**Background**

We sell a flat microfibre floor mop through supermarkets and DIY stores. Buyers dislike wringing the dirty pad by hand. We need a two-well mop bucket to sell with it: one well washes the pad and the other is where it is wrung. The mop already exists. Its head folds flat against the pole and goes in end first.

**Goals**

- The user washes and wrings the pad by pushing and pulling the pole, without touching the pad.
- Washing takes hair and grit out of the pile.
- Wrung-out water does not collect where the mop is being wrung.
- Pulling the mop up does not tip a bucket that holds 2 litres.
- The bucket can be filled and emptied with its lid on.
- The lid comes off by hand, and places that gather dirt can be rinsed without tools.

**Constraints**

- Mop: folded head 120 mm wide and 13 to 15 mm thick when wet; pad 290 mm long, all of which must pass the wringing point; pole 25 mm in diameter, lying against the back of the head.
- Wash water: at least 4 litres.
- Size with the handle down: at most 320 x 270 mm on the floor and 420 mm high, to fit a cleaning cupboard.
- Empty mass: at most 1.2 kg.
- Hand force on the mop: 80 N down. A snagged mop may pull up with 60 N and must not bring the lid off.
- Carrying load: 150 N, which covers a full bucket and a jerk.
- Environment: hand-warm water with household floor cleaner, indoors.
- Volume: 200,000 a year.
- Cost: a cheap household product, where every piece and every second of assembly counts.
- Maker: a housewares firm with injection and blow moulding, multi-material moulding, extrusion, sheet-metal pressing, a toolroom and an assembly line. Its suppliers cover wire goods, springs, fasteners, rubber, textiles and packaging.

---

**Where two slots fit**

The mop sets most of the bucket. Its head is 120 mm wide, so I allow a 125 mm passage between guide ribs in slots 129.6 mm wide. The 25 mm pole gets a 35 mm notch behind each slot.

I can put the two slots end to end or one behind the other. End to end, the floor must take two 120 mm heads and a partition about 38 mm wide at its foot. A 2.5° taper and an 8 mm rim add 47 mm, which makes 325 mm before there is any handle. The limit is 320 mm. One behind the other, everything fits a rim of 212 x 264 mm, with the wash well in front.

The pad is 290 mm long and must pass the wringing point before the head lands. The floor is 16 mm up, the ribs on it are 25 mm high and the wringing edge is 341 mm up, which leaves 300 mm. The rim is then at 370 mm.

**The wall between the wells**

A single partition is the obvious choice, but it needs draft on both sides. Even 1° a side over 306 mm adds 10.7 mm at the foot, beside 2 mm walls, and that would sink and cool slowly. I make it a hollow saddle, open from below, with 2 mm walls. It is 12 mm wide near the crest and 38 mm at the floor. The wash well still holds 5.1 litres below the crest.

The bucket is injection-moulded PP. Blow moulding would save tool cost but would not give me accurate drain bores, lid catches and handle lugs in one piece. Each floor has its own hot tip. A slide on each side forms a keyhole lug outside the wall, so no pivot hole can leak.

**Squeezing on the way down, letting go on the way up**

A fixed 10.1 mm gap would wring well. I assume that the pad pushes back with about 21 N/mm. A 15 mm head then presses with 4.9 x 21 = 103 N, and at a friction of 0.3 it drags the bucket with 31 N in both directions. With 2 litres in front, the bucket tips about its front foot at roughly (9.8 N x 110 mm + 19.6 N x 47 mm) / 135 mm = 15 N. A fixed gap loses.

So the squeezing edge is a hinged scraper 25 mm deep. On the downstroke the pad drags it down to 6° above level, where it lies on stops and leaves 10.1 mm to the rollers. On the upstroke the pad lifts it toward 40°, where the gap is 15.8 mm, more than the thickest head.

Two torsion springs bring it back. With 1.2 mm wire, a 6.4 mm mean diameter and about six active turns including the legs, each gives 190,000 x 1.2⁴ / (64 x 6.4 x 6) = 160 Nmm/rad, or 2.8 Nmm per degree. With 24° of preload the pair gives about 134 Nmm at rest and 325 Nmm open.

The back of the head could slide on the lid, but that adds friction exactly where I want less. Two acetal rollers, 18 mm in diameter, carry it near its edges and leave the middle free for the pole. I design for a 160 N squeeze, so 80 N on each roller. Its 4 mm axle, with a 1.6 mm bore, sees 40 N x 1.4 mm / 6.1 mm³ = 9 MPa. The force stays inside the lid.

The scraper is PP with ribs on both faces, so that both faces shrink alike. A TPE lip is moulded over its nose and through eight countersunk holes.

Water that wells up over the lip runs back down the blade onto a ramp that falls 8°. It drops through outlets just in front of the saddle's crest, back into the wash well. What runs past the edges of the pad falls into the wringing well.

On a bare floor the pad would land in this water, so two ribs hold it 25 mm higher. The stroke could spare 325 - 290 = 35 mm. Squeezing a 15 mm head to 10.1 mm gives at most 4.9 x 120 x 290 mm³ = 0.17 litre, and about 0.34 litre fits below the tops of the ribs. That is two whole wrings, even if the ramp returned nothing. The ribs stand right over those under the floor, which pass the push on to the ground. Short cross ribs keep them upright, and they end short of the rear wall so that the water can reach the drain.

**Raking the pad**

In the wash slot the rear ribs hold the head 12.5 mm from the tips of a comb, so the teeth reach 0.5 to 2.5 mm into a wet head. There are 11 teeth above and 12 below, staggered at 9.8 mm pitch. Moulded into the lid they would lie across its draw and could not be taken out for cleaning. The comb is therefore a separate PP strip that slides down onto a ledge and snaps 1.3 mm into a window.

**Lid and cover**

The lid is one PP moulding with a 2.6 mm plate and 2.2 mm walls below. It bridges the rim and leaves about 25 mm open at each end for filling and pouring. Four ears snap 1.3 mm under catches on the rim and run on 16 mm below the skirt as finger tabs.

The scraper and rollers drop into forks that open upward, so the lid needs no side cores there. A PP cover closes the forks, stops the blade at 40° and holds the springs' legs. Four bought 2.9 x 9.5 mm stainless tapping screws hold it from below, out of sight.

**Carrying and draining**

A steel wire bail would need corrosion protection and a separate grip. One PP handle does the job, with an H-section grip 16 mm deep and 22 mm wide. With 150 N at mid-grip the bending stress is at most 150 x 234 / 4 / 590 mm³ = 15 MPa, against a yield of about 30. Headed studs snap up into the keyhole lugs, and the carrying load then presses them away from the throats.

Each well has an 18 mm drain with a ribbed TPE plug, which ends 4 mm above the ground.

**Order of assembly**

1. Mould the lip onto the scraper and slide a spring onto each pin.
2. Lay the scraper and rollers in the lid.
3. Lower the cover 5 mm forward of its seat, slide it back 10 mm above the seat to catch the springs' free legs, press it down and drive the screws.
4. Click in the comb.
5. Plug the bucket and leak-test it.
6. Snap on the lid, then the handle.

**Check against the brief**

- Size: met. It is about 278 x 244 mm over the handle and 373 mm high.
- Mass: met, about 1.0 kg.
- Wash water: met, 5.1 litres.
- Pad length: met, 300 mm of stroke for 290 mm.
- Mop fit: met for the 120 mm head. A 115 mm head pushed to one side would run off a roller.
- Wringing: to be tested. I estimate that the blade closes if the lip's friction is 0.3 or more, with little margin for a 15 mm head; a pad twice as stiff needs about 0.42. It would also press with 206 N, past the 160 N I design for, and drag with 86 N against a hand force of 80 N, so the pad's stiffness must be measured before release, and the gap widened if it is that high.
- Taking out hair and grit: to be tested with a soiled pad.
- Wrung-out water: open, and to be tested. The ramp returns what wells up over the lip, but the slot is wider than the pad, and some water will run past its edges and gather below the pad. The ribs hold the pad above the first 0.34 litre, at least two wrings; after that it stands in water unless the well is drained. A wringing test must show how many wrings that takes in use. If the well fills before a floor is done, the chute must also catch the water at the pad's edges, or the buyer must be asked whether draining in between will do.
- No tipping with 2 litres: to be tested. In the wringing slot I estimate 5 to 9 N of drag against 15 N. In the wash slot the bucket tips about its rear foot at roughly (9.8 N x 110 mm + 19.6 N x 173 mm) / 187 mm = 24 N, and I allow 20 N of drag on the comb. An empty bucket tips at about 6 N, so it must be used filled.
- 80 N down: to be tested. A head landing on the comb may mark the foot of the two posts that keep the comb upright; if it does, that foot must be thickened.
- 60 N up: to be tested. A snag in the wash slot hangs almost wholly on the two front catches, about 30 N each. I allow only 20 N on the comb itself, so a full snag on its teeth may pull it out. That needs a stronger catch, unless the buyer, not yet asked, lets the comb give way. If the snag is on the scraper, I estimate that the cover bends 1.2 to 1.5 mm, with up to 28 MPa in the corner at a front boss. That is the thinnest margin here: yield is about 30 MPa, and less in warm water. The corner needs a fillet or a thicker root, which isn't in the model yet, and a new sum.
- Carrying 150 N: met in the grip. The corner at each stud, estimated at 19 MPa, is to be tested.
- Filling and emptying with the lid on: met, through the end openings and the drains. The plugs' seal is to be tested on every bucket.
- Lid off by hand: to be tested, at an estimated 9 N per ear.
- Cleaning without tools: met for the wells, which lie open with the lid off. For the comb it isn't shown: its barb has a flat top and sits 0.9 mm deep in a window 5.8 mm high. Unless a finger proves able to free it, it needs a release tab. The wringer can only be rinsed and brushed from below, because its cover is screwed.
- Hand-warm water and floor cleaner: PP, acetal and stainless steel suit them; the TPE grade is to be tested.
- Volume: not shown. Moulding and wire forming suit 200,000 a year, but cycle times, cavities and assembly time must be worked out.
- Cost: not costed. Pieces, tools and assembly must be priced before release.

Two tooling risks remain. The melt runs about 440 mm from the nearer tip in a 2 mm wall, and I can't predict the bucket's warp, so first mouldings must settle both. The screws sit in 6.6 mm bores, which need a slim driver.

design.py (build123d, millimetres) builds the pieces and their assembly, and ends with product, the parts list, where each made piece names the folder of its shop programs. Its other words: bodies: what moves as one, the first standing still; joins: how the copies of a body hold; joints: a tree, each at 0 in the pose drawn; after: joints that move first; holds_by: the pair that keeps a setting, or hand, or load; lifted: off the floor for this move; stops: copies that meet at the end of a range; springs: their two ends; order: each copy with the way it comes from, and how far; show: about six seconds of the product at work; comes_out: pulls right out; limbs: a latch, tab or flap that bends as part of its piece; carries: the load of its use; yearly: how many are made in a year; spec: the ratings, loads, sizes and flows of such a product.

FILE: design.py
"""Two-well bucket that washes and wrings a flat mop. The dry well is at the back (+y), the wash well in front."""
from functools import cache
from math import cos, radians, sin, sqrt, tan

from build123d import *


DRAFT, RIB_DRAFT = 1, 0.6
PLAY, SLACK = 0.2, 0.4  # round the moulded pins; behind the barbs and over the pins
RIB = 1.6

# Bucket
HEIGHT, WALL, TAPER = 370, 2, 2.5
RIM_W, RIM_L, RIM_BOW, RIM_R = 212, 264, (450, 3000), 53
RIM_TOP, RIM_EDGE = 8, 3
SKIRT_Z = HEIGHT - 14  # lower edge of the rolled rim
CREST_Z, CREST_W, WELL_R = 322, 12, 12  # hollow saddle between the wells
FLOOR_Z, FLOOR_R, FOOT_T = 16, 2.5, 1.3  # the walls run on below the floor as feet
DRY_DRAIN, WASH_DRAIN = (0, 86), (0, -65)
FLOOR_RIB_X = 45  # ribs that carry the floor where the mop lands
REST_Z, REST_Y, REST_W = FLOOR_Z + 25, (60, 100), 12  # top of the ribs over them, on which the pad lands; y and width of their cross ribs
DRY_SUMP_D, WASH_SUMP, SUMP_Z = 36, (27, 34), FLOOR_Z - 4
DRAIN_D, DRAIN_Z = 18, SUMP_Z - 6
END_RIB_W, END_RIB_T, END_RIB_Z = 10, 1.2, 70
PIVOT_Z, LUG_Z, LUG_W, THROAT = HEIGHT - 21, HEIGHT - 33, 44, 9.4  # keyhole lugs for the handle
BARB_Y, BARB_L, BARB, BARB_H = 75, 18, 1.6, 5  # catches for the lid

# Lid
LID_WALL, PLATE, LID_PLAY = 2.2, 2.6, 0.3
LID_Z = HEIGHT + PLATE
LID_ENDS, EAR_Y, WAIST = (-102, 99), 52, 5.5  # the front ears have one groove more
EAR_Z = SKIRT_Z - 16  # each ear runs on below the rim as a finger tab
KEEPER_L, KEEPER_H, KEEPER_PITCH, KEEPER_LEAD = 8, 8, 10, 12  # ribs inside the rim that keep it against each ear
EAR_R, EDGE_R, BASIN_EDGE_R, SLOT_EDGE_R = 5, 2.4, 3, 1
GROOVE_R, GROOVE_DEEP, GROOVE_PITCH, GROOVE_EDGE_R = 2.6, 1.4, 8.5, 1.2
GROOVES = [(89, 64 + GROOVE_PITCH * i) for i in range(4)] + [(86.5, -61 - GROOVE_PITCH * i) for i in range(5)]
RING_W, RING_L, RING_BOW, RING_R = 184, 195, (500, 700), 45
MOUTH = [(74.5, 78), (81.5, 104)]  # inner edge of an ear
BASIN_W, BASIN_L, BASIN_Y, BASIN_BOW, BASIN_R, BASIN_DRAFT = 162, 171, -2, (500, 700), 28.5, 2
DECK_Y, DECK_Z, DECK_R = 80, HEIGHT - 6, 630  # the deck falls in an arc from its top at the back
SLOT_W, STEP_W, NOTCH_W = 129.6, 83, 35
DRY_SLOT = (17.5, 39.2, 43, 72.5)  # y of the front, the back, the step and the end of the pole notch
WASH_SLOT = (-95, -59.8, -58, -28.5)
DRY_GUIDES, WASH_GUIDES, GUIDE_GAP = (49.5, 3.4, [30]), (52.5, 4.2, [-67.5, -76.2]), 125  # x and reach of the rear ribs, y of the end ribs; the last also keep the comb's ends
CHUTE_Z, LIP_Z = 322, 355  # lower edges of the wash chute and of the cover's entry
DRY_ENTRY, WASH_ENTRY = (LIP_Z + 1, (4.5, 4, 9)), (337, (8, 0, 3.4))  # where each starts, and its flare
TRAY_FRONT, TRAY_R, LEDGE, SEAM = -19, 11, 1, 0.5
RAMP = Plane((0, 40, 334)).rotated((8, 0, 0))  # underside of the tray, which drains into the wash well
KEEL_L, KEEL_Z = 150, CHUTE_Z - 6
FEED_Y, FEED_D = DRY_SLOT[0] - 3, 4  # a post on the keel, through which the lid is filled and packed
OUTLETS = [(0, -9.5, 73, 15), *[(x * side, *rest) for x, *rest in ((59, -9.5, 16, 15), (33, 50, 20, 8)) for side in (-1, 1)]]  # x, y and size; the front three lay the tray's low end open to a brush from below
TOWER_D, BOSS_D, BOSS_H = 11, 6.4, 8.2
SCREW_D, SCREW_L, PILOT_D = 2.9, 9.5, 2.3  # tapping screw 2.9 x 9.5

# Wringer
BLADE_Y, BLADE_Z, BLADE_REST, BLADE_OPEN = 0, 338, 6, 40  # the gap to the rollers is 10 at rest and nearly 16 open, more than a wet head's 13 to 15
BLADE_L, BLADE_W, BLADE_T, PIN_D = 137, 25, 3.2, 4.4
BLADE_ROOM, WING_Y = BLADE_L + 2 * SLACK, (BLADE_Y + 7, BLADE_Y + BLADE_W + 0.5)  # the blade's ends run in recesses of the chute
REBATE = (BLADE_W - 7.5, BLADE_W - 1)  # the shelf under the soft lip
SHELF_BEVEL, KEY_Y, KEY_D = (2, 0.9), REBATE[0] + 2.2, (2, 3.2)  # countersunk holes in the shelf key the lip
BLADE_RIBS, RIB_PITCH, RIB_W, RIB_H, RIB_END = 7, 17.5, 2, 1.6, BLADE_W - 4
UNDER_RIB_END = DRY_SLOT[0] - LID_WALL - BLADE_Y - 1  # under the blade the ribs end short of the chute's front wall
CRADLE_X = [k * RIB_PITCH for k in (-2.5, -0.5, 0.5, 2.5)]  # ribs that back the scraper's spine
SCREWS = [(x * side, y) for x, y in ((CRADLE_X[-1], -10.5), (36, 62)) for side in (-1, 1)]
BEAM_Y = (BLADE_Y - PIN_D / 2, BLADE_Y + 5.8)  # a frame of ribs across the cover; its rear rib bears on the springs' legs
ROLLER_X, ROLLER_Y, ROLLER_Z, ROLLER_D, ROLLER_W = 55.3, 44, 346.5, 18, 4.6
AXLE_D, CHEEK = 4, 2.2
CHEEK_X = ROLLER_W / 2 + 0.3 + CHEEK / 2

# Torsion spring on each pin of the scraper
WIRE_D, COIL_R, COIL_PITCH, COIL_BAY = 1.2, 3.2, 1.3, 9
LEGS, LEG_ANGLE, PRELOAD = (21, 15), 22, 24  # the legs under the cover and on the blade; the two springs close it with 135 Nmm at rest and 330 open
COIL_ANGLE = 5.5 * 360 + BLADE_REST + LEG_ANGLE - BLADE_OPEN
COIL_L, LEG_SEAT = COIL_PITCH * COIL_ANGLE / 360, COIL_R + WIRE_D / 2
BAY_X = SLOT_W / 2 - COIL_BAY
TIPS = Vector(COIL_R, -LEGS[0], -COIL_L / 2), Vector(COIL_R, LEGS[1], COIL_L / 2).rotate(Axis.Z, COIL_ANGLE)
SPRINGS = [Pos(x, BLADE_Y, BLADE_Z) * Plane.YZ.location * Rot(0, 0, 90 + BLADE_OPEN) for x in (-BAY_X - COIL_BAY / 2, BAY_X + COIL_BAY / 2)]

# Comb
TEETH = ((11, 337.5), (12, 327.5))  # count and height of each row
TOOTH_PITCH, TOOTH_D, TOOTH_TIP_Y = 9.8, (4.4, 2.4), -76.5
COMB_L, COMB_Z, COMB_T = SLOT_W - 2, (CHUTE_Z + 2, 341), 1.8
HOOK, HOOK_W, HOOK_Z = 1.3, 24, (329, 334)  # a barb between its two posts, which keep it in its window
POST_X, POST_W, POST_REACH = 2 * TOOTH_PITCH, 4, 4.5  # the posts stand under the upper teeth

# Handle
ARM_X, ARM_T, HUB_R, HUB_X, ELBOW, STRAP_R = 122, 4, 14, 112, 10, 1.5
REACH, GRIP_DEEP, GRIP_W, GRIP_R, WEB = 160, 16, 22, 42, 2.4  # H-section grip
GRIP_RIBS, GRIP_PITCH, CORNER_RIBS = 5, 15, (12, 34, 55, 73)  # diagonal ribs against twisting, on each side
ARM_DEEP, BRACE_Y, TIE_W = 10, -25, 9  # the inner flange runs along the arms to here, and on into the stud as a narrow tie
STUD_D, HEAD_D, HEAD_T = 10, 14, 2.5
STUD_X = (RIM_W / 2 - WALL - 0.3, RIM_W / 2 + 0.6)  # its neck, which lies in the lug
HANG = 37.4  # it rests against the front wall

# Drain plug
PLUG_FLANGE_D, PLUG_T, PLUG_L, TAB_L = 24, 2, SUMP_Z - DRAIN_Z + 2.6, 26
PLUG_SQUEEZE, PLUG_BEAD, BEAD_R = 0.4, 0.6, 0.9


def slope(angle):
    return tan(radians(angle))


def drafted(sketch, z0, z1, angle):
    """The sketch at z0, drawn up or down to z1; it narrows on the way by the angle."""
    way, solids = Vector(0, 0, z1 - z0), []
    for face in sketch.faces():
        prism = Solid.extrude(Pos(0, 0, z0) * face, way)
        sides = [f for f in prism.faces() if abs(f.normal_at().Z) < 0.01]
        solids.append(prism.draft(sides, Plane((0, 0, z0), z_dir=way), angle))
    return Part(solids)


def pad(x, y, width, length, radius=0):
    """A rectangle about x, y."""
    with BuildSketch() as sketch:
        with Locations((x, y)):
            RectangleRounded(width, length, radius) if radius else Rectangle(width, length)
    return sketch.sketch


def band(y0, y1, width=300, radius=0):
    return pad(0, (y0 + y1) / 2, width, abs(y1 - y0), radius)


def disc(x, y, diameter):
    return Pos(x, y) * Face(Wire.make_circle(diameter / 2))


@cache
def barrel(width, length, bow, radius, inset):
    """A rounded rectangle whose sides and ends bow outward; bow: their radii."""
    with BuildSketch() as sketch:
        Rectangle(width + 20, length + 20)
        for turn, size, r in ((0, width, bow[0]), (90, length, bow[1]), (180, width, bow[0]), (270, length, bow[1])):
            with Locations(Rot(0, 0, turn) * Pos(r - size / 2, 0)):
                Circle(r - inset, mode=Mode.INTERSECT)
        fillet(sketch.vertices(), radius - inset)
    return sketch.sketch


def rim(inset):
    return barrel(RIM_W, RIM_L, RIM_BOW, RIM_R, inset)


def skirt(inset, z0, z1):
    """The rim's outline, inset, with the skirt's draft."""
    return drafted(rim(inset + (z0 - SKIRT_Z) * slope(DRAFT)), z0, z1, DRAFT)


def wall_inset(z):
    return RIM_TOP + (HEIGHT - z) * slope(TAPER)


def saddle_width(z):
    return CREST_W + 2 * (CREST_Z - CREST_W / 2 - z) * slope(TAPER)


def wells(grow, bottom):
    """The room for the water, grown into the wall."""
    with BuildPart() as room:
        add(drafted(rim(RIM_TOP - grow), HEIGHT, bottom, TAPER))
        with BuildSketch(Plane.YZ):
            with BuildLine():
                foot, shoulder = (saddle_width(-1) / 2 - grow, -1), (CREST_W / 2 - grow, CREST_Z - CREST_W / 2)
                flank = Line(foot, shoulder)
                TangentArc(shoulder, (-shoulder[0], shoulder[1]), tangent=flank % 1)
                Polyline((-shoulder[0], shoulder[1]), (-foot[0], foot[1]), foot)
            make_face()
        extrude(amount=RIM_W, both=True, mode=Mode.SUBTRACT)
        fillet([e for e in room.edges() if abs(e.center().Y) < saddle_width(0) and abs(e.center().X) > RIM_W / 4 and bottom + 1 < e.center().Z < CREST_Z + 1], WELL_R + grow)
        if not grow:
            fillet(room.edges().group_by(Axis.Z)[0], FLOOR_R)
    return room.part


def under_floor():
    """The hollow inside the foot of each well."""
    with BuildSketch() as plan:
        add(rim(wall_inset(0) - WALL + FOOT_T))
        width = saddle_width(0) - 2 * (WALL - FOOT_T)
        Rectangle(RIM_W, width, mode=Mode.SUBTRACT)
        fillet([v for v in plan.vertices() if abs(v.Y) < width], WELL_R + WALL - FOOT_T)
    ribs = [drafted(pad(x, 0, RIB, RIM_L), FLOOR_Z, -1, RIB_DRAFT) for x in (-FLOOR_RIB_X, FLOOR_RIB_X)]
    return drafted(plan.sketch, 0, FLOOR_Z - WALL, RIB_DRAFT) - ribs


def sumps(grow, top):
    """A shallow sump round each drain."""
    plan = Sketch([disc(*DRY_DRAIN, DRY_SUMP_D + 2 * grow), *pad(*WASH_DRAIN, *(s + 2 * grow for s in WASH_SUMP), 6 + grow).faces()])
    return drafted(plan, SUMP_Z - grow, top, -10)


@cache
def make_bucket():
    with BuildPart() as bucket:
        # Rolled rim; its skirt is carried down as a ribbed keyhole lug on each side
        add(skirt(0, SKIRT_Z, HEIGHT))
        fillet(bucket.edges().group_by(Axis.Z)[-1], RIM_EDGE)
        extrude(bucket.faces().sort_by(Axis.Z)[0], SKIRT_Z - LUG_Z)
        add(skirt(WALL, LUG_Z - 1, HEIGHT - WALL), mode=Mode.SUBTRACT)
        with BuildSketch(Plane.YZ):
            add(band(LUG_Z - 1, SKIRT_Z))
            with Locations((0, SKIRT_Z)):
                Trapezoid(LUG_W, SKIRT_Z - LUG_Z + 1, 68, rotation=180, align=(Align.CENTER, Align.MIN), mode=Mode.SUBTRACT)
            with Locations((0, PIVOT_Z)):
                Circle(STUD_D / 2 + PLAY)
            with Locations((0, LUG_Z - 1)):
                Rectangle(THROAT, PIVOT_Z - LUG_Z, align=(Align.CENTER, Align.MIN))
                Trapezoid(THROAT + 6, 9, 70, align=(Align.CENTER, Align.MIN))
        extrude(amount=RIM_W, both=True, mode=Mode.SUBTRACT)
        with BuildSketch(mode=Mode.PRIVATE) as ribs:
            with GridLocations(RIM_W - RIM_TOP - 1.5, HEAD_D + 8, 2, 2):
                Rectangle(RIM_TOP - 1.5, 1.5)
        add(drafted(ribs.sketch, HEIGHT - 1, PIVOT_Z - 2, RIB_DRAFT))
        # Barbs for the lid
        with BuildSketch(mode=Mode.PRIVATE) as barbs:
            with GridLocations(1, 2 * BARB_Y, 1, 2):
                Rectangle(RIM_W, BARB_L)
            add(rim(-BARB), mode=Mode.INTERSECT)
            add(rim(WALL), mode=Mode.SUBTRACT)
        add(drafted(barbs.sketch, SKIRT_Z, SKIRT_Z + BARB_H, 19))
        # Wells, feet and drains
        add(wells(WALL, 0))
        add(under_floor(), mode=Mode.SUBTRACT)
        add(sumps(WALL, FLOOR_Z - 1))
        with Locations(*[(*at, DRAIN_Z) for at in (DRY_DRAIN, WASH_DRAIN)]):
            Cone(DRAIN_D / 2 + WALL, DRAIN_D / 2 + WALL + 0.2, SUMP_Z - DRAIN_Z, align=(Align.CENTER, Align.CENTER, Align.MIN))
            Cylinder(DRAIN_D / 2, 2 * FLOOR_Z, mode=Mode.SUBTRACT)
        add(wells(0, FLOOR_Z), mode=Mode.SUBTRACT)
        add(sumps(0, FLOOR_Z + 1), mode=Mode.SUBTRACT)
        # A low rib at the foot of each end wall
        lining = drafted(rim(RIM_TOP - 1), HEIGHT, 0, TAPER) - drafted(rim(RIM_TOP + END_RIB_T), HEIGHT, 0, TAPER)
        add(lining & drafted(pad(0, 0, END_RIB_W, RIM_L), FLOOR_Z - 1, END_RIB_Z, DRAFT))
        # Ribs that hold the pad above the water in the dry well; they end short of the rear wall, so that it can drain
        front = saddle_width(FLOOR_Z) / 2 - 1.6
        for x in (-FLOOR_RIB_X, FLOOR_RIB_X):
            add(drafted(pad(x, (front + REST_Y[-1]) / 2, RIB, REST_Y[-1] - front), FLOOR_Z - 1, REST_Z, RIB_DRAFT))
            for y in REST_Y:
                add(drafted(pad(x, y, REST_W, RIB), FLOOR_Z - 1, REST_Z, RIB_DRAFT))
        fillet(bucket.faces().sort_by(Axis.Z)[-1].inner_wires()[0].edges(), 1)
    return bucket.part


def deck_z(y):
    return DECK_Z - DECK_R + sqrt(DECK_R**2 - (y - DECK_Y) ** 2)


def under_deck(depth):
    """All that lies deeper than this under the deck."""
    with BuildPart() as under:
        with BuildSketch(Plane.YZ):
            with Locations((DECK_Y, DECK_Z - DECK_R)):
                Circle(DECK_R - depth)
            add(band(300, LID_Z), mode=Mode.INTERSECT)
        extrude(amount=RIM_W / 2, both=True)
    return under.part


def basin(inset):
    return Pos(0, BASIN_Y) * barrel(BASIN_W, BASIN_L, BASIN_BOW, BASIN_R, inset)


def ring(inset):
    return Pos(0, BASIN_Y) * barrel(RING_W, RING_L, RING_BOW, RING_R, inset)


def basin_inset(z):
    return (LID_Z - z) * slope(BASIN_DRAFT)


def tray(inset, angle=BASIN_DRAFT):
    """The room under the cover."""
    front = TRAY_FRONT + inset - basin_inset(deck_z(TRAY_FRONT))
    with BuildSketch() as plan:
        add(basin(LEDGE + inset))
        add(band(front, BASIN_L), mode=Mode.INTERSECT)
        fillet(plan.vertices().group_by(Axis.Y)[0], TRAY_R - inset)
    return drafted(plan.sketch, LID_Z, CHUTE_Z, angle)


def t_slot(front, back, step, notch, grow=0):
    """A slot for the mop's head, with a notch for its pole."""
    with BuildSketch() as slot:
        add(band(front - grow, back + grow, SLOT_W + 2 * grow, 2 + grow))
        add(band(back - 1, step + grow, STEP_W + 2 * grow))
        add(band(back - 10, notch + grow, NOTCH_W + 2 * grow, 5 + grow))
        fillet([v for v in slot.vertices() if abs(v.Y - step - grow) < 0.01 and abs(v.X) < STEP_W / 2 - 1], 4.5 - grow)
    return slot.sketch


def entry(slot, z, flare, grow):
    """The sloping way into a slot, from z up to just above the deck; flare: at its ends, front and back."""
    front, back = slot[0] - grow, slot[1] + grow
    y = (front + back) / 2
    above = Plane((0, y, deck_z(y) + 1), x_dir=(1, 0, 0), z_dir=(0, y - DECK_Y, DECK_R))
    with BuildPart() as funnel:
        with BuildSketch(Plane.XY.offset(z - 0.4 * grow)):
            add(band(front + 0.2, back - 0.2, SLOT_W + 2 * grow - 0.4, 2 + grow))
        with BuildSketch(above):
            add(band(front - flare[1] - y, back + flare[2] - y, SLOT_W + 2 * (grow + flare[0]), 5 + grow))
        loft(ruled=True)
    return funnel.part


def sunk(grow, floor):
    """The basin with the tray and the wash chute, grown into their walls; floor: the tray's, above the ramp's underside."""
    top = deck_z(WASH_SLOT[3]) + 2
    with BuildPart() as solid_deck:
        add(under_deck(grow))
        add(drafted(t_slot(*WASH_SLOT, grow + 0.1), top, CHUTE_Z - 1, DRAFT), mode=Mode.SUBTRACT)
        add(entry(WASH_SLOT, *WASH_ENTRY, grow), mode=Mode.SUBTRACT)
        add(tray(-grow).split(RAMP.offset(floor), Keep.TOP), mode=Mode.SUBTRACT)
    return drafted(basin(-grow), LID_Z, CHUTE_Z, BASIN_DRAFT) - solid_deck.part


def guide(z0, z1, reach):
    """A guide rib on a wall at y = 0, standing out toward -y, with a lead-in at its top."""
    rib = drafted(band(-reach, 1.5, 1.8), z0, z1, RIB_DRAFT)
    return rib.split(Plane((0, 0.5, z1), z_dir=(0, -2, 1)), Keep.BOTTOM)


def guides(slot, x, reach, ends, z0, z1):
    """Two ribs behind the mop's head, and ribs at each of its edges."""
    with BuildPart() as ribs:
        with Locations((-x, slot[1]), (x, slot[1])):
            add(guide(z0, z1, reach))
        with Locations(*[Location((side * SLOT_W / 2, y), -90 * side) for side in (-1, 1) for y in ends]):
            add(guide(z0, z1, (SLOT_W - GUIDE_GAP) / 2))
    return ribs.part


def fork(y, z, diameter, length):
    """The cut that makes a fork, open upward, for a pin along x."""
    with BuildPart() as cut:
        with BuildSketch(Plane.YZ):
            with Locations((y, z)):
                Circle(diameter / 2 + PLAY)
                Trapezoid(diameter + 2 * PLAY + 28 * slope(DRAFT), 14, 90 - DRAFT, rotation=180, align=(Align.CENTER, Align.MAX))
        extrude(amount=length / 2, both=True)
    return cut.part


def blade_face(angle, side):
    """The scraper's upper (1) or lower (-1) face when it is tilted by the angle."""
    return Plane((0, BLADE_Y, BLADE_Z)).rotated((angle, 0, 0)).offset(side * BLADE_T / 2)


def tower_z(y):
    return deck_z(y) - LID_WALL - BOSS_H


def towers(inset):
    """Cored screw towers on the tray."""
    return Part([s for x, y in SCREWS for s in drafted(disc(x, y, TOWER_D - 2 * inset), tower_z(y) - inset, CHUTE_Z, -DRAFT).solids()])


def wringer_frame():
    """The dry chute with its guide ribs."""
    base, back = RAMP.origin.Z - 9, BLADE_Y - 7
    with BuildPart() as frame:
        add(drafted(band(DRY_SLOT[0] - LID_WALL, DRY_SLOT[0], BLADE_ROOM + 2), base, BLADE_Z + 3, RIB_DRAFT))
        for x in CRADLE_X:
            add(drafted(Pos(x, 0) * band(TRAY_FRONT - 0.5, DRY_SLOT[0] - 1, RIB + 0.3), base, BLADE_Z + 3, RIB_DRAFT))
        with BuildPart(mode=Mode.SUBTRACT):
            with Locations(blade_face(BLADE_REST, -1)):
                Box(RIM_W, BLADE_W, 10, align=(Align.CENTER, Align.MIN, Align.MIN))
        with BuildSketch(mode=Mode.PRIVATE) as walls:
            for grow, mode in ((LID_WALL + 0.3, Mode.ADD), (0, Mode.SUBTRACT)):
                add(t_slot(back - 10, *DRY_SLOT[1:], grow), mode=mode)
                add(band(WING_Y[0] - grow, WING_Y[1] + grow, BLADE_ROOM + 2 * grow), mode=mode)
            add(band(back, BASIN_L), mode=Mode.INTERSECT)
        add(drafted(walls.sketch, base, LIP_Z - 0.3, RIB_DRAFT))
        add(drafted(band(back - 1, WING_Y[0] + 2), BLADE_Z + 6, LIP_Z, -DRAFT), mode=Mode.SUBTRACT)
        add(fork(BLADE_Y, BLADE_Z, PIN_D, SLOT_W + 10), mode=Mode.SUBTRACT)
        for x in (-ROLLER_X, ROLLER_X):
            for cheek in (x - CHEEK_X, x + CHEEK_X):
                add(drafted(Pos(cheek, 0) * band(ROLLER_Y - 3.5, BASIN_L, CHEEK + 0.2), RAMP.origin.Z - 1, ROLLER_Z + 4, RIB_DRAFT) & tray(-LID_WALL / 2))
        add(fork(ROLLER_Y, ROLLER_Z, AXLE_D, 2 * (ROLLER_X + CHEEK_X + CHEEK)) - drafted(band(0, BASIN_L, STEP_W + 10), base, LID_Z, 0), mode=Mode.SUBTRACT)
        add(guides(DRY_SLOT, *DRY_GUIDES, base, LIP_Z - 1))
        split(bisect_by=RAMP)
    return frame.part

def lid_plan():
    """The lid from above: a bridge with an ear at each corner."""
    outside = -LID_PLAY - PLATE - (SKIRT_Z - EAR_Z) * slope(DRAFT)
    with BuildSketch(mode=Mode.PRIVATE) as mouths:
        for side in (-1, 1):
            Polygon(*[(side * x, side * y) for x, y in MOUTH + [(-x, y) for x, y in MOUTH[::-1]]], align=None)
        add(ring(0), mode=Mode.SUBTRACT)
    with BuildSketch() as plan:
        add(rim(outside))
        add(band(-EAR_Y, EAR_Y), mode=Mode.SUBTRACT)
        add(rim(WAIST))
        add(band(*LID_ENDS), mode=Mode.INTERSECT)
        add(mouths.sketch, mode=Mode.SUBTRACT)
        for y in LID_ENDS:
            fillet([v for v in plan.vertices() if abs(v.Y - y) < 0.01], EAR_R)
        fillet([v for v in plan.vertices() if abs(abs(v.Y) - EAR_Y) < 0.01], 3.5)
        fillet([v for v in plan.vertices() if MOUTH[0][0] < abs(v.X) < MOUTH[0][0] + 3], EAR_R)
    return plan.sketch


def groove(x, y):
    """A grip groove over an ear's top and down its side."""
    lift = GROOVE_R - GROOVE_DEEP
    edge = (rim(-LID_PLAY - PLATE) & band(y - 0.01, y + 0.01)).bounding_box().max.X + lift
    top, foot = LID_Z + lift, EAR_Z - 1
    with BuildPart() as cut:
        with BuildLine() as path:
            FilletPolyline((x, y, top + 4), (x, y, top), (edge - (top - SKIRT_Z) * slope(DRAFT), y, top), (edge + (SKIRT_Z - foot) * slope(DRAFT), y, foot), radius=GROOVE_R + 0.4)
        with BuildSketch(Plane((x, y, top + 4))):
            Circle(GROOVE_R)
        sweep(path=path.line)
    return cut.part

def windows():
    """Openings in the ears for the bucket's barbs."""
    with BuildPart() as cut:
        with BuildSketch(Plane.YZ):
            with Locations((-BARB_Y, SKIRT_Z + BARB_H / 2), (BARB_Y, SKIRT_Z + BARB_H / 2)):
                Rectangle(BARB_L + 2, BARB_H + 2 * SLACK)
        extrude(amount=RIM_L, both=True)
    return cut.part - skirt(-LID_PLAY, EAR_Z - 1, HEIGHT)


def comb_back(inset):
    return drafted(basin(inset), LID_Z, CHUTE_Z - 10, BASIN_DRAFT)


def comb_window():
    """The opening in the wash chute's front wall for the comb's barb."""
    with BuildPart() as cut:
        with BuildSketch(Plane.XZ):
            add(band(HOOK_Z[0] - SLACK, HOOK_Z[1] + SLACK, HOOK_W + 2))
        extrude(amount=RIM_L)
        add(comb_back(0), mode=Mode.SUBTRACT)
    return cut.part


def comb_front():
    """How far the comb's toothed face stands inside the basin's outline."""
    return basin_inset(COMB_Z[0]) + 0.1 + COMB_T


@cache
def make_lid():
    with BuildPart() as lid:
        # Plate and ears
        add(drafted(lid_plan(), EAR_Z, LID_Z, DRAFT))
        fillet(lid.edges().group_by(Axis.Z)[-1], EDGE_R)
        grooves = Part([groove(*at).solid() for at in GROOVES])
        add([grooves, grooves.mirror(Plane.YZ)], mode=Mode.SUBTRACT)
        fillet([e for e in lid.edges(Select.NEW) if e.center().Z > EAR_Z + 0.1], GROOVE_EDGE_R)
        add(skirt(-LID_PLAY, EAR_Z - 1, HEIGHT), mode=Mode.SUBTRACT)
        add(windows(), mode=Mode.SUBTRACT)
        # Keepers with a lead-in, which bring the rim to each ear however the two mouldings shrink
        with BuildSketch(mode=Mode.PRIVATE) as keepers:
            with Locations((0, -BARB_Y), (0, BARB_Y)):
                with GridLocations(1, KEEPER_PITCH, 1, 2):
                    Rectangle(RIM_W, RIB)
            add(rim(RIM_TOP + KEEPER_L), mode=Mode.SUBTRACT)
        add(drafted(keepers.sketch, HEIGHT, HEIGHT - KEEPER_H, RIB_DRAFT) & drafted(rim(RIM_TOP), HEIGHT, HEIGHT - KEEPER_H, KEEPER_LEAD))
        # A stiffening rib under each end of the ring
        with BuildSketch(mode=Mode.PRIVATE) as ribs:
            add(ring(0.8))
            add(ring(2.6), mode=Mode.SUBTRACT)
            Rectangle(SLOT_W, RIM_L, mode=Mode.INTERSECT)
        add(drafted(ribs.sketch, HEIGHT + 0.5, HEIGHT - 6, DRAFT))
        # Basin, tray and wash chute
        add(sunk(LID_WALL, 0))
        add(sunk(0, LID_WALL), mode=Mode.SUBTRACT)
        fillet(lid.faces().filter_by(Plane.XY).sort_by(Axis.Z)[-1].inner_wires()[0].edges(), BASIN_EDGE_R)
        deck = max((f for f in lid.faces().filter_by(GeomType.CYLINDER) if f.normal_at().Z > 0.9), key=lambda f: f.area)
        fillet([e for e in deck.edges() if e.center().Y < TRAY_FRONT - 5 and abs(e.center().X) < SLOT_W / 2], SLOT_EDGE_R)
        add(guides(WASH_SLOT, *WASH_GUIDES, CHUTE_Z, WASH_ENTRY[0]))
        # The comb's window, a ledge that carries its lower edge from one guide rib to the other, and two posts
        add(comb_window(), mode=Mode.SUBTRACT)
        with BuildSketch(mode=Mode.PRIVATE) as ledge:
            add(band(-BASIN_L, WASH_GUIDES[2][-1], SLOT_W))
            add(basin(basin_inset(CHUTE_Z) - 0.5), mode=Mode.INTERSECT)
            add(basin(comb_front()) & band(-BASIN_L, BASIN_Y, GUIDE_GAP), mode=Mode.SUBTRACT)
        add(drafted(ledge.sketch, CHUTE_Z, COMB_Z[0], RIB_DRAFT))
        with BuildSketch(mode=Mode.PRIVATE) as floors:
            with GridLocations(2 * POST_X, 1, 2, 1):
                add(band(-BASIN_L, BASIN_Y, POST_W))
            add(basin(basin_inset(CHUTE_Z) - 0.5), mode=Mode.INTERSECT)
            add(band(-BASIN_L, floors.sketch.bounding_box().min.Y + POST_REACH + 0.5), mode=Mode.INTERSECT)
        add(drafted(floors.sketch, CHUTE_Z, COMB_Z[0], RIB_DRAFT))
        add(drafted(floors.sketch & basin(comb_front() + PLAY), CHUTE_Z, HOOK_Z[1], RIB_DRAFT))
        # Wringer frame
        add(drafted(t_slot(*DRY_SLOT, 1), CHUTE_Z, ROLLER_Z, 0), mode=Mode.SUBTRACT)
        for outlet in OUTLETS:
            add(drafted(pad(*outlet, 3), BLADE_Z + 2, CHUTE_Z, DRAFT), mode=Mode.SUBTRACT)
        add(wringer_frame())
        for x in (-ROLLER_X, ROLLER_X):
            add(drafted(pad(x, ROLLER_Y, ROLLER_W + 0.6, ROLLER_D + 4), RAMP.origin.Z - 1, LIP_Z, -RIB_DRAFT), mode=Mode.SUBTRACT)
        keel = pad(0, DRY_SLOT[0] - 1.5, KEEL_L, LID_WALL + 0.2) + disc(0, FEED_Y, FEED_D)
        add(drafted(keel, RAMP.origin.Z, KEEL_Z, RIB_DRAFT).split(RAMP.offset(1), Keep.BOTTOM))
        add(towers(0).split(RAMP.offset(1), Keep.TOP))
        add(towers(LID_WALL), mode=Mode.SUBTRACT)
        with Locations(*[(x, y, tower_z(y)) for x, y in SCREWS]):
            Cylinder(SCREW_D / 2 + PLAY, 3 * LID_WALL, mode=Mode.SUBTRACT)
    return lid.part


def dry_entry(grow):
    return drafted(t_slot(*DRY_SLOT, grow), LIP_Z, DECK_Z + 1, -6) + entry(DRY_SLOT, *DRY_ENTRY, grow)


@cache
def make_cover():
    top = DECK_Z + 1
    with BuildPart() as cover:
        # Panel with a rib round its edge
        add(tray(SEAM))
        add(under_deck(LID_WALL + 3), mode=Mode.SUBTRACT)
        add(tray(SEAM + 2.3, -RIB_DRAFT) & under_deck(LID_WALL), mode=Mode.SUBTRACT)
        add(dry_entry(LID_WALL))
        for x in (-ROLLER_X, ROLLER_X):
            add(drafted(pad(x, ROLLER_Y - 6.5, ROLLER_W + 1.4, 10), LIP_Z - 1, top, -DRAFT), mode=Mode.SUBTRACT)
        # The scraper's upper stops, tied by cross ribs and to the front screws; fingers that close the forks; screw bosses
        pin_top = BLADE_Z + PIN_D / 2 + SLACK
        for x in CRADLE_X:
            add(drafted(Pos(x, 0) * band(BLADE_Y - PIN_D / 2, DRY_SLOT[0] - 1, RIB), top, pin_top, RIB_DRAFT).split(blade_face(BLADE_OPEN, 1), Keep.TOP))
        beams = band(*BEAM_Y, SLOT_W + LID_WALL + RIB) - band(BEAM_Y[0] + RIB, BEAM_Y[1] - RIB, SLOT_W + LID_WALL - RIB)
        add(drafted(beams, top, BLADE_Z + 8, RIB_DRAFT).split(blade_face(BLADE_OPEN, 1).offset(LEG_SEAT - BLADE_T / 2), Keep.TOP))
        for x, y in SCREWS[:2]:
            add(drafted(Pos(x, 0) * band(TRAY_FRONT + 1.5, BLADE_Y, RIB), top, tower_z(y), RIB_DRAFT))
        for side in (-1, 1):
            add(drafted(pad(side * (SLOT_W + LID_WALL) / 2, BLADE_Y, RIB, PIN_D), top, pin_top, RIB_DRAFT))
            for cheek in (ROLLER_X - CHEEK_X, ROLLER_X + CHEEK_X):
                add(drafted(pad(side * cheek, ROLLER_Y, RIB, AXLE_D), top, ROLLER_Z + AXLE_D / 2 + SLACK, RIB_DRAFT))
        for x, y in SCREWS:
            add(drafted(disc(x, y, BOSS_D), tower_z(y), top, -RIB_DRAFT))
            add(drafted(disc(x, y, PILOT_D), tower_z(y), tower_z(y) + BOSS_H + 0.4, 0), mode=Mode.SUBTRACT)
        add(under_deck(0), mode=Mode.INTERSECT)
        add(dry_entry(0), mode=Mode.SUBTRACT)
        face = max((f for f in cover.faces() if f.normal_at().Z > 0.9), key=lambda f: f.area)
        fillet(face.inner_wires()[0].edges(), SLOT_EDGE_R)
    return cover.part


def keys():
    """The holes in the scraper's shelf, which the lip fills like rivets."""
    with BuildPart() as holes:
        with Locations((0, KEY_Y, -BLADE_T / 4)):
            with GridLocations(RIB_PITCH, 1, BLADE_RIBS + 1, 1):
                Cone(KEY_D[1] / 2, KEY_D[0] / 2, BLADE_T / 2)
    return holes.part


@cache
def make_scraper():
    """The pivot is the x axis, and the edge points along y."""
    half = BLADE_T / 2
    with BuildPart() as scraper:
        with BuildSketch(Plane.YZ):
            Polygon((0, -half), (REBATE[1] - SHELF_BEVEL[0], -half), (REBATE[1], SHELF_BEVEL[1] - half), (REBATE[1], 0), (REBATE[0], 0), (REBATE[0], half), (0, half), align=None)
        extrude(amount=BLADE_L / 2, both=True)
        add(keys(), mode=Mode.SUBTRACT)
        # A bay for a spring at each end, with a ramp for its leg
        ramp = LEG_SEAT / sin(radians(LEG_ANGLE))
        with BuildSketch(Plane.YZ.offset(BAY_X), Plane.YZ.offset(-BLADE_L / 2)):
            Polygon((0, -half), (ramp, -half), (ramp, 0), (ramp + half / slope(LEG_ANGLE), half), (0, half), align=None)
        extrude(amount=BLADE_L / 2 - BAY_X, dir=(1, 0, 0), mode=Mode.SUBTRACT)
        Cylinder(PIN_D / 2, SLOT_W + 2 * LID_WALL + 2, rotation=(0, 90, 0))
        with BuildSketch(Plane.YZ):
            Polygon((0, 0), (RIB_END, 0), (RIB_END, half + 0.3), (RIB_END - 1.5, half + 1.2), (5, half + RIB_H), (0, half), align=None)
            # Each rib stands as high below the blade, so that both faces shrink alike and it stays straight
            Polygon((0, 0), (0, -half), (5, -half - RIB_H), (UNDER_RIB_END - 0.5, -half - RIB_H), (UNDER_RIB_END, -half), (UNDER_RIB_END, 0), align=None)
        rib = extrude(amount=RIB_W / 2, both=True, mode=Mode.PRIVATE)
        with GridLocations(RIB_PITCH, 1, BLADE_RIBS, 1):
            add(rib)
    return scraper.part


@cache
def make_lip():
    """The bevelled rubber edge, moulded round the scraper's nose; the downstroke presses it onto its shelf."""
    half = BLADE_T / 2
    with BuildPart() as lip:
        with BuildSketch(Plane.YZ):
            Polygon((REBATE[0], 0), (REBATE[1], 0), (REBATE[1], SHELF_BEVEL[1] - half), (BLADE_W, 0), (BLADE_W, half / 2), (BLADE_W - 2, half), (REBATE[0], half), align=None)
        extrude(amount=BLADE_L / 2, both=True)
        add(keys())
        add(make_scraper(), mode=Mode.SUBTRACT)
    return lip.part


@cache
def make_spring():
    """The coil lies along z, and opening the blade winds it tighter; the first leg runs along y."""
    ways = [Vector(0, 1).rotate(Axis.Z, angle) for angle in (0, COIL_ANGLE)]
    with BuildPart() as spring:
        with BuildLine() as path:
            coil = Helix(COIL_PITCH, COIL_L, COIL_R, center=(0, 0, -COIL_L / 2))
            Spline(TIPS[0], coil @ 0, tangents=(ways[0], coil % 0), tangent_scalars=(1, 0.3))
            Spline(coil @ 1, TIPS[1], tangents=(coil % 1, ways[1]), tangent_scalars=(0.3, 1))
        with BuildSketch(Plane(TIPS[0], z_dir=ways[0])):
            Circle(WIRE_D / 2)
        sweep(path=path.line)
    return spring.part


@cache
def make_roller():
    with BuildPart() as roller:
        Cylinder(ROLLER_D / 2, ROLLER_W)
        fillet(roller.edges().filter_by(GeomType.CIRCLE), 0.5)
        with BuildSketch(Plane.XZ):
            with Locations(((ROLLER_D + AXLE_D) / 4 - 0.5, ROLLER_W / 2)):
                Trapezoid(4, 1.2, 75, rotation=180, align=(Align.CENTER, Align.MIN))
            mirror(about=Plane.XZ)
        revolve(axis=Axis.Z, mode=Mode.SUBTRACT)
        Cylinder(AXLE_D / 2, 2 * CHEEK_X + CHEEK)
        Hole(0.8)
    return roller.part


@cache
def make_comb():
    wall_y = BASIN_Y - BASIN_L / 2 + basin_inset(HOOK_Z[1])
    with BuildPart() as comb:
        # A strip that lies against the chute's front wall
        with BuildSketch(Plane.XZ):
            add(band(*COMB_Z, COMB_L))
        extrude(amount=BASIN_L)
        add(comb_back(0.1), mode=Mode.INTERSECT)
        add(drafted(basin(comb_front()), CHUTE_Z - 10, LID_Z, 0), mode=Mode.SUBTRACT)
        # The barb that snaps into that wall
        with BuildSketch(Plane.YZ):
            Polygon((wall_y + 1, HOOK_Z[1]), (wall_y - HOOK, HOOK_Z[1]), (wall_y - HOOK, HOOK_Z[1] - 0.8), (wall_y + 0.5, HOOK_Z[0]), (wall_y + 1, HOOK_Z[0]), align=None)
        extrude(amount=HOOK_W / 2, both=True)
        with BuildPart(mode=Mode.PRIVATE) as teeth:
            for count, z in TEETH:
                with Locations(Plane((0, TOOTH_TIP_Y, z), x_dir=(1, 0, 0), z_dir=(0, 1, 0))):
                    with GridLocations(TOOTH_PITCH, 1, count, 1):
                        Cone(TOOTH_D[0] / 2, TOOTH_D[1] / 2, 10, align=(Align.CENTER, Align.CENTER, Align.MAX))
            fillet(teeth.edges().filter_by(GeomType.CIRCLE).group_by(Axis.Y)[-1], 1)
        add(teeth.part & comb_back(1))
    return comb.part


def bail(side, end, radius):
    """The handle's outline, inset from its outside at the arms and at the grip."""
    x, y = ARM_X - side, end - REACH - GRIP_DEEP
    half = [(x, y), (x, -ELBOW), (HUB_X - side, HUB_R + 0.5)]
    with BuildSketch() as plan:
        Polygon(*half, (HUB_X - side, 2 * HUB_R + side), (side - HUB_X, 2 * HUB_R + side), *[(-u, v) for u, v in half[::-1]], align=None)
        fillet(plan.vertices().group_by(Axis.Y)[0], radius)
        fillet([v for v in plan.vertices() if abs(v.Y + ELBOW) < 0.01], 30 - side)
    return plan.sketch


def stud_bores():
    """Each stud is cored from outside."""
    tip = STUD_X[0] - HEAD_T
    with BuildPart() as bores:
        with BuildSketch():
            Polygon((tip - 1, 0), (RIM_L, 0), (RIM_L, 4.9), (ARM_X, 4.9), (RIM_W / 2 + 3, 4.6), (RIM_W / 2 + 2, 2.9), (tip - 1, 2.7), align=None)
        revolve(axis=Axis.X)
        mirror(about=Plane.YZ)
    return bores.part


@cache
def make_handle():
    """The pivot is the x axis, and the grip lies toward -y."""
    inner, outer = STUD_X
    with BuildPart() as handle:
        # The strap, round at its hubs and along its outer edges
        with BuildSketch(Plane.YZ) as profile:
            Polygon((HUB_R, 0), (HUB_R, HUB_R + 0.5), (-REACH / 2, GRIP_W / 2), (-RIM_L, GRIP_W / 2), (-RIM_L, 0), align=None)
            fillet(profile.vertices().sort_by(Axis.Y)[-1], HUB_R - 0.5)
            fillet([v for v in profile.vertices() if abs(v.X + REACH / 2) < 0.01], REACH)
        outline = extrude(amount=RIM_L, both=True)
        add(drafted(bail(0, 0, GRIP_R), 0, HUB_R + 1, DRAFT), mode=Mode.INTERSECT)
        fillet([e for e in handle.edges(Select.NEW) if e.center().Z > 0.1], STRAP_R)
        add(drafted(bail(ARM_T, WEB, GRIP_R - WEB), 0, HUB_R + 1, -DRAFT), mode=Mode.SUBTRACT)
        # The web
        inside = bail(ARM_DEEP, GRIP_DEEP, GRIP_R)
        extrude((bail(ARM_T / 2, 1, GRIP_R - 1) - inside) & band(-RIM_L, -STUD_D / 2), WEB / 2, dir=(0, 0, 1))
        flange = bail(ARM_DEEP - WEB, GRIP_DEEP - WEB, GRIP_R + WEB) - inside
        add(drafted(flange & band(-RIM_L, BRACE_Y), 0, HUB_R, DRAFT) & outline)
        add(drafted(flange & band(BRACE_Y - 1, -STUD_D / 2), 0, TIE_W / 2, DRAFT))
        y = -REACH - GRIP_DEEP / 2
        corner = Pos(ARM_X - (ARM_T + ARM_DEEP - WEB) / 2 - GRIP_R, y + GRIP_R)
        places = [Pos((i + 0.5) * GRIP_PITCH, y) for i in range(GRIP_RIBS)] + [corner * Rot(0, 0, a) * Pos(0, -GRIP_R) for a in CORNER_RIBS]
        room = drafted(bail(ARM_T / 2, WEB / 2, GRIP_R - WEB / 2) - bail(ARM_DEEP - WEB / 2, GRIP_DEEP - WEB / 2, GRIP_R + WEB / 2), 0, HUB_R, 0)
        for i, place in enumerate(places):
            rib = drafted(place * Rot(0, 0, 45 * (-1) ** i) * pad(0, 0, RIB, 2 * GRIP_DEEP), 0, GRIP_W / 2 - 1, RIB_DRAFT) & room
            add([rib, rib.mirror(Plane.YZ)])
        mirror(about=Plane.XY)
        # A headed stud inside each hub
        with BuildSketch():
            Polygon((inner - HEAD_T, 0), (ARM_X, 0), (ARM_X, HEAD_D / 2), (outer, HEAD_D / 2), (outer, STUD_D / 2), (inner, STUD_D / 2), (inner, HEAD_D / 2), (inner - HEAD_T, HEAD_D / 2), align=None)
        stud = revolve(axis=Axis.X, mode=Mode.PRIVATE) & drafted(bail(ARM_T / 2, 0, GRIP_R), -HUB_R, HUB_R, 0)
        add([stud, stud.mirror(Plane.YZ)])
        add(stud_bores(), mode=Mode.SUBTRACT)
    return handle.part


@cache
def make_plug():
    """A hollow stopper with two sealing ribs, a bead that snaps out above the bore, and a pull tab; z = 0 is the face of its flange."""
    r, bore = DRAIN_D / 2 - 0.1, SUMP_Z - DRAIN_Z
    with BuildPart() as plug:
        with BuildSketch(Plane.XY.offset(-PLUG_T)):
            Circle(PLUG_FLANGE_D / 2)
            SlotCenterPoint((TAB_L / 2 - 3, 0), (TAB_L - 6, 0), 12)
        extrude(amount=PLUG_T)
        Cylinder(r, PLUG_L, align=(Align.CENTER, Align.CENTER, Align.MIN))
        chamfer(plug.edges().sort_by(Axis.Z)[-1], 0.5)
        for z, proud in ((bore / 4, PLUG_SQUEEZE), (2 * bore / 3, PLUG_SQUEEZE), (bore + BEAD_R + PLAY, PLUG_BEAD)):
            with Locations((0, 0, z)):
                Torus(DRAIN_D / 2 + proud - BEAD_R, BEAD_R)
        with Locations((0, 0, -PLUG_T)):
            Cone(r - PLUG_T + 0.2, r - PLUG_T, PLUG_L, align=(Align.CENTER, Align.CENTER, Align.MIN), mode=Mode.SUBTRACT)
    return plug.part


@cache
def make_screw():
    with BuildPart() as screw:
        with BuildSketch(Plane.XZ):
            Polygon((0, -SCREW_L), (0.3, -SCREW_L), (SCREW_D / 2, 2.3 - SCREW_L), (SCREW_D / 2, 0), (2.75, 0), (2.75, 1.4), (1.8, 2.4), (0, 2.4), align=None)
        revolve(axis=Axis.Z)
        with Locations((0, 0, 2.4)):
            Box(2.8, 0.7, 2.8, mode=Mode.SUBTRACT)
            Box(0.7, 2.8, 2.8, mode=Mode.SUBTRACT)
    return screw.part

if __name__ == "__main__":
    blade = Location((0, BLADE_Y, BLADE_Z), (BLADE_REST, 0, 0))
    assembly = Compound(children=[
        Location() * make_bucket(),  # Bucket-1
        Location() * make_lid(),  # Lid-1
        Location() * make_cover(),  # Wringer cover-1
        Location() * make_comb(),  # Comb-1
        blade * make_scraper(),  # Scraper-1
        blade * make_lip(),  # Scraper lip-1
        *[place * make_spring() for place in SPRINGS],  # Scraper spring
        *[Location((x, ROLLER_Y, ROLLER_Z), (0, 90, 0)) * make_roller() for x in (-ROLLER_X, ROLLER_X)],  # Roller
        Location((0, 0, PIVOT_Z), (HANG, 0, 0)) * make_handle(),  # Handle-1
        *[Location((*at, DRAIN_Z)) * make_plug() for at in (DRY_DRAIN, WASH_DRAIN)],  # Drain plug
        *[Location((x, y, tower_z(y) - LID_WALL), (180, 0, 0)) * make_screw() for x, y in SCREWS],  # Screw
    ])

LID_COLOUR = "#b3a9a3 plastic"
X, UP, DOWN = [1, 0, 0], [0, 0, 1], [0, 0, -1]
SCREW_COPIES, SPRING_COPIES = [f"Screw-{i + 1}" for i in range(len(SCREWS))], ["Scraper spring-1", "Scraper spring-2"]
EARS = {f"{end} {side} ear": (u, v) for end, v in (("front", -1), ("rear", 1)) for side, u in (("left", -1), ("right", 1))}
EAR_X, EAR_SKEW, EAR_FLEX = 101, 0.19, 7  # where an ear bends, how it follows the rim, and how far a finger pulls it to clear its barb

UPSTROKE = {"scraper": BLADE_OPEN - BLADE_REST, "left roller": -360, "right roller": -360}
DOWNSTROKE = {"scraper": 0, "left roller": 0, "right roller": 0}
product = {
    "name": "Wash and dry mop bucket",
    "yearly": 200000,
    "pieces": {
        "Bucket": {"folder": "bucket", "material": "PP", "finish": "#dcd9cf plastic"},
        "Lid": {"folder": "lid", "material": "PP", "finish": LID_COLOUR},
        "Wringer cover": {"folder": "wringer_cover", "material": "PP", "finish": LID_COLOUR},
        "Comb": {"folder": "comb", "material": "PP", "finish": LID_COLOUR},
        "Scraper": {"folder": "scraper", "material": "PP", "finish": "black plastic"},
        "Scraper lip": {"folder": "scraper_lip", "material": "TPE", "finish": "black rubber"},
        "Scraper spring": {"folder": "scraper_spring", "material": "stainless spring steel 301", "finish": "stainless steel"},
        "Roller": {"folder": "roller", "material": "acetal (POM)", "finish": "white plastic"},
        "Handle": {"folder": "handle", "material": "PP", "finish": "#978e86 plastic"},
        "Drain plug": {"folder": "drain_plug", "material": "TPE", "finish": "#978e86 plastic"},
        "Screw": {"bought": "TAPPING 2.9x9.5", "material": "stainless steel 304", "finish": "stainless steel"},
    },
    "bodies": {
        "bucket": ["Bucket-1"],
        "handle": ["Handle-1"],
        "lid": ["Lid-1", "Wringer cover-1", "Comb-1", *SCREW_COPIES, *SPRING_COPIES],
        "scraper": ["Scraper-1", "Scraper lip-1"],
        "left roller": ["Roller-1"],
        "right roller": ["Roller-2"],
        "dry plug": ["Drain plug-1"],
        "wash plug": ["Drain plug-2"],
    },
    "joins": [
        ["Comb-1", "Lid-1", "snap"],
        ["Scraper lip-1", "Scraper-1", "overmould"],
        ["Handle-1", "Bucket-1", "snap"],  # the studs snap past the keyholes' throats and then turn freely
    ],
    "joints": [
        {"name": "handle", "type": "hinge", "on": "bucket", "moves": "handle", "at": [0, 0, PIVOT_Z], "axis": [-1, 0, 0], "range": [0, 180 + 2 * HANG], "holds_by": "hand"},
        {"name": "lid", "type": "slide", "on": "bucket", "moves": "lid", "at": [0, 0, HEIGHT], "axis": UP, "range": [0, 60], "comes_out": True, "after": dict.fromkeys(EARS, EAR_FLEX), "holds_by": "hand"},
        {"name": "scraper", "type": "hinge", "on": "lid", "moves": "scraper", "at": [0, BLADE_Y, BLADE_Z], "axis": X, "range": [0, BLADE_OPEN - BLADE_REST], "holds_by": "load"},
        {"name": "left roller", "type": "hinge", "on": "lid", "moves": "left roller", "at": [-ROLLER_X, ROLLER_Y, ROLLER_Z], "axis": X},
        {"name": "right roller", "type": "hinge", "on": "lid", "moves": "right roller", "at": [ROLLER_X, ROLLER_Y, ROLLER_Z], "axis": X},
        *[{"name": f"{well} drain", "type": "slide", "on": "bucket", "moves": f"{well} plug", "at": [*at, DRAIN_Z], "axis": DOWN, "range": [0, 15], "comes_out": True, "lifted": True, "holds_by": [plug, "Bucket-1"]}
          for well, at, plug in (("dry", DRY_DRAIN, "Drain plug-1"), ("wash", WASH_DRAIN, "Drain plug-2"))],
    ],
    "limbs": [{"name": name, "of": "Lid-1", "box": [*zip(sorted((u * (EAR_X - 8.5), u * ARM_X)), sorted((v * (EAR_Y - 1), v * RIM_L / 2)), (EAR_Z - 1, HEIGHT - 0.5))],
               "at": [u * EAR_X, v * BARB_Y, HEIGHT], "axis": [v * EAR_SKEW, -u, 0], "range": [0, EAR_FLEX]} for name, (u, v) in EARS.items()],  # the plate above an ear twists with it
    "springs": [{"copy": copy, "from": ["lid", [*(place * Pos(TIPS[0])).position]], "to": ["scraper", [*(place * Pos(TIPS[1])).position]]} for copy, place in zip(SPRING_COPIES, SPRINGS)],
    "stops": [
        {"joint": "handle", "at": 0, "between": ["Handle-1", "Bucket-1"]},
        {"joint": "handle", "at": 180 + 2 * HANG, "between": ["Handle-1", "Bucket-1"]},
        {"joint": "lid", "at": 0, "between": ["Lid-1", "Bucket-1"]},
        {"joint": "scraper", "at": 0, "between": ["Scraper-1", "Lid-1"]},
        {"joint": "scraper", "at": BLADE_OPEN - BLADE_REST, "between": ["Scraper-1", "Wringer cover-1"]},
    ],
    "order": [
        {"group": "blade", "steps": [
            {"put": ["Scraper-1"]},
            {"put": ["Scraper lip-1"], "from": UP, "travel": 10},  # it is moulded in place
            *[{"put": [copy], "from": [side, 0, 0], "travel": 20} for copy, side in zip(SPRING_COPIES, (-1, 1))],
        ]},
        {"group": "lid", "steps": [
            {"put": ["Lid-1"]},
            {"put": ["@blade"], "from": UP, "travel": 40},
            {"put": ["Roller-1", "Roller-2"], "from": UP, "travel": 40},
            {"put": ["Wringer cover-1"], "path": [[0, 0, 10], [0, -5, 0], [0, 0, 30]]},  # it comes down forward of its seat and slides back onto the springs' free legs
            {"put": SCREW_COPIES, "from": DOWN, "travel": 45},
            {"put": ["Comb-1"], "from": UP, "travel": 60},
        ]},
        {"put": ["Bucket-1"]},
        {"put": ["Drain plug-1", "Drain plug-2"], "from": DOWN, "travel": 20},
        {"put": ["@lid"], "from": UP, "travel": 60},
        {"put": ["Handle-1"], "path": [[0, 0, -25], [0, -160, 0]]},
    ],
    "show": [
        {"move": UPSTROKE, "seconds": 0.8},
        {"move": DOWNSTROKE, "seconds": 0.8},
        {"move": UPSTROKE, "seconds": 0.8},
        {"move": DOWNSTROKE, "seconds": 0.8},
        {"move": {"handle": 90 + HANG}, "seconds": 1.6},
        {"move": {"handle": 0}, "seconds": 1.4},
    ],
    "carries": [{"on": ["Scraper lip-1"], "newtons": 80}, {"on": ["Comb-1"], "newtons": 30}, {"on": ["Bucket-1"], "newtons": 50}],  # the pad's drag in each slot, and a full wash well
    "spec": {
        "size": [2 * ARM_X, None, LID_Z],
        "grams": 1000,
        "loads": [
            {"on": "Handle-1", "newtons": 150, "way": [0, -cos(radians(HANG)), -sin(radians(HANG))]},
            {"on": "Lid-1", "newtons": 60, "way": UP},
            {"on": "Comb-1", "newtons": 20, "way": UP},
            {"joint": "scraper", "newtons": 60},  # a snagged head throws the blade against its stops
            {"on": "Scraper lip-1", "newtons": 160, "way": [0, -1, 0]},  # the squeeze on the pad, and its reaction
            *[{"on": roller, "newtons": 80, "way": [0, 1, 0]} for roller in ("Roller-1", "Roller-2")],
        ],
        "flows": [{"of": "water", "bar": 0.03, "in": [*at, FLOOR_Z + 2], "out": [*at, DRAIN_Z - PLUG_T - 2], "open": {joint: 15}, "shut": {joint: 0}, "bore": 12}
                  for joint, at in (("dry drain", DRY_DRAIN), ("wash drain", WASH_DRAIN))],
    },
}
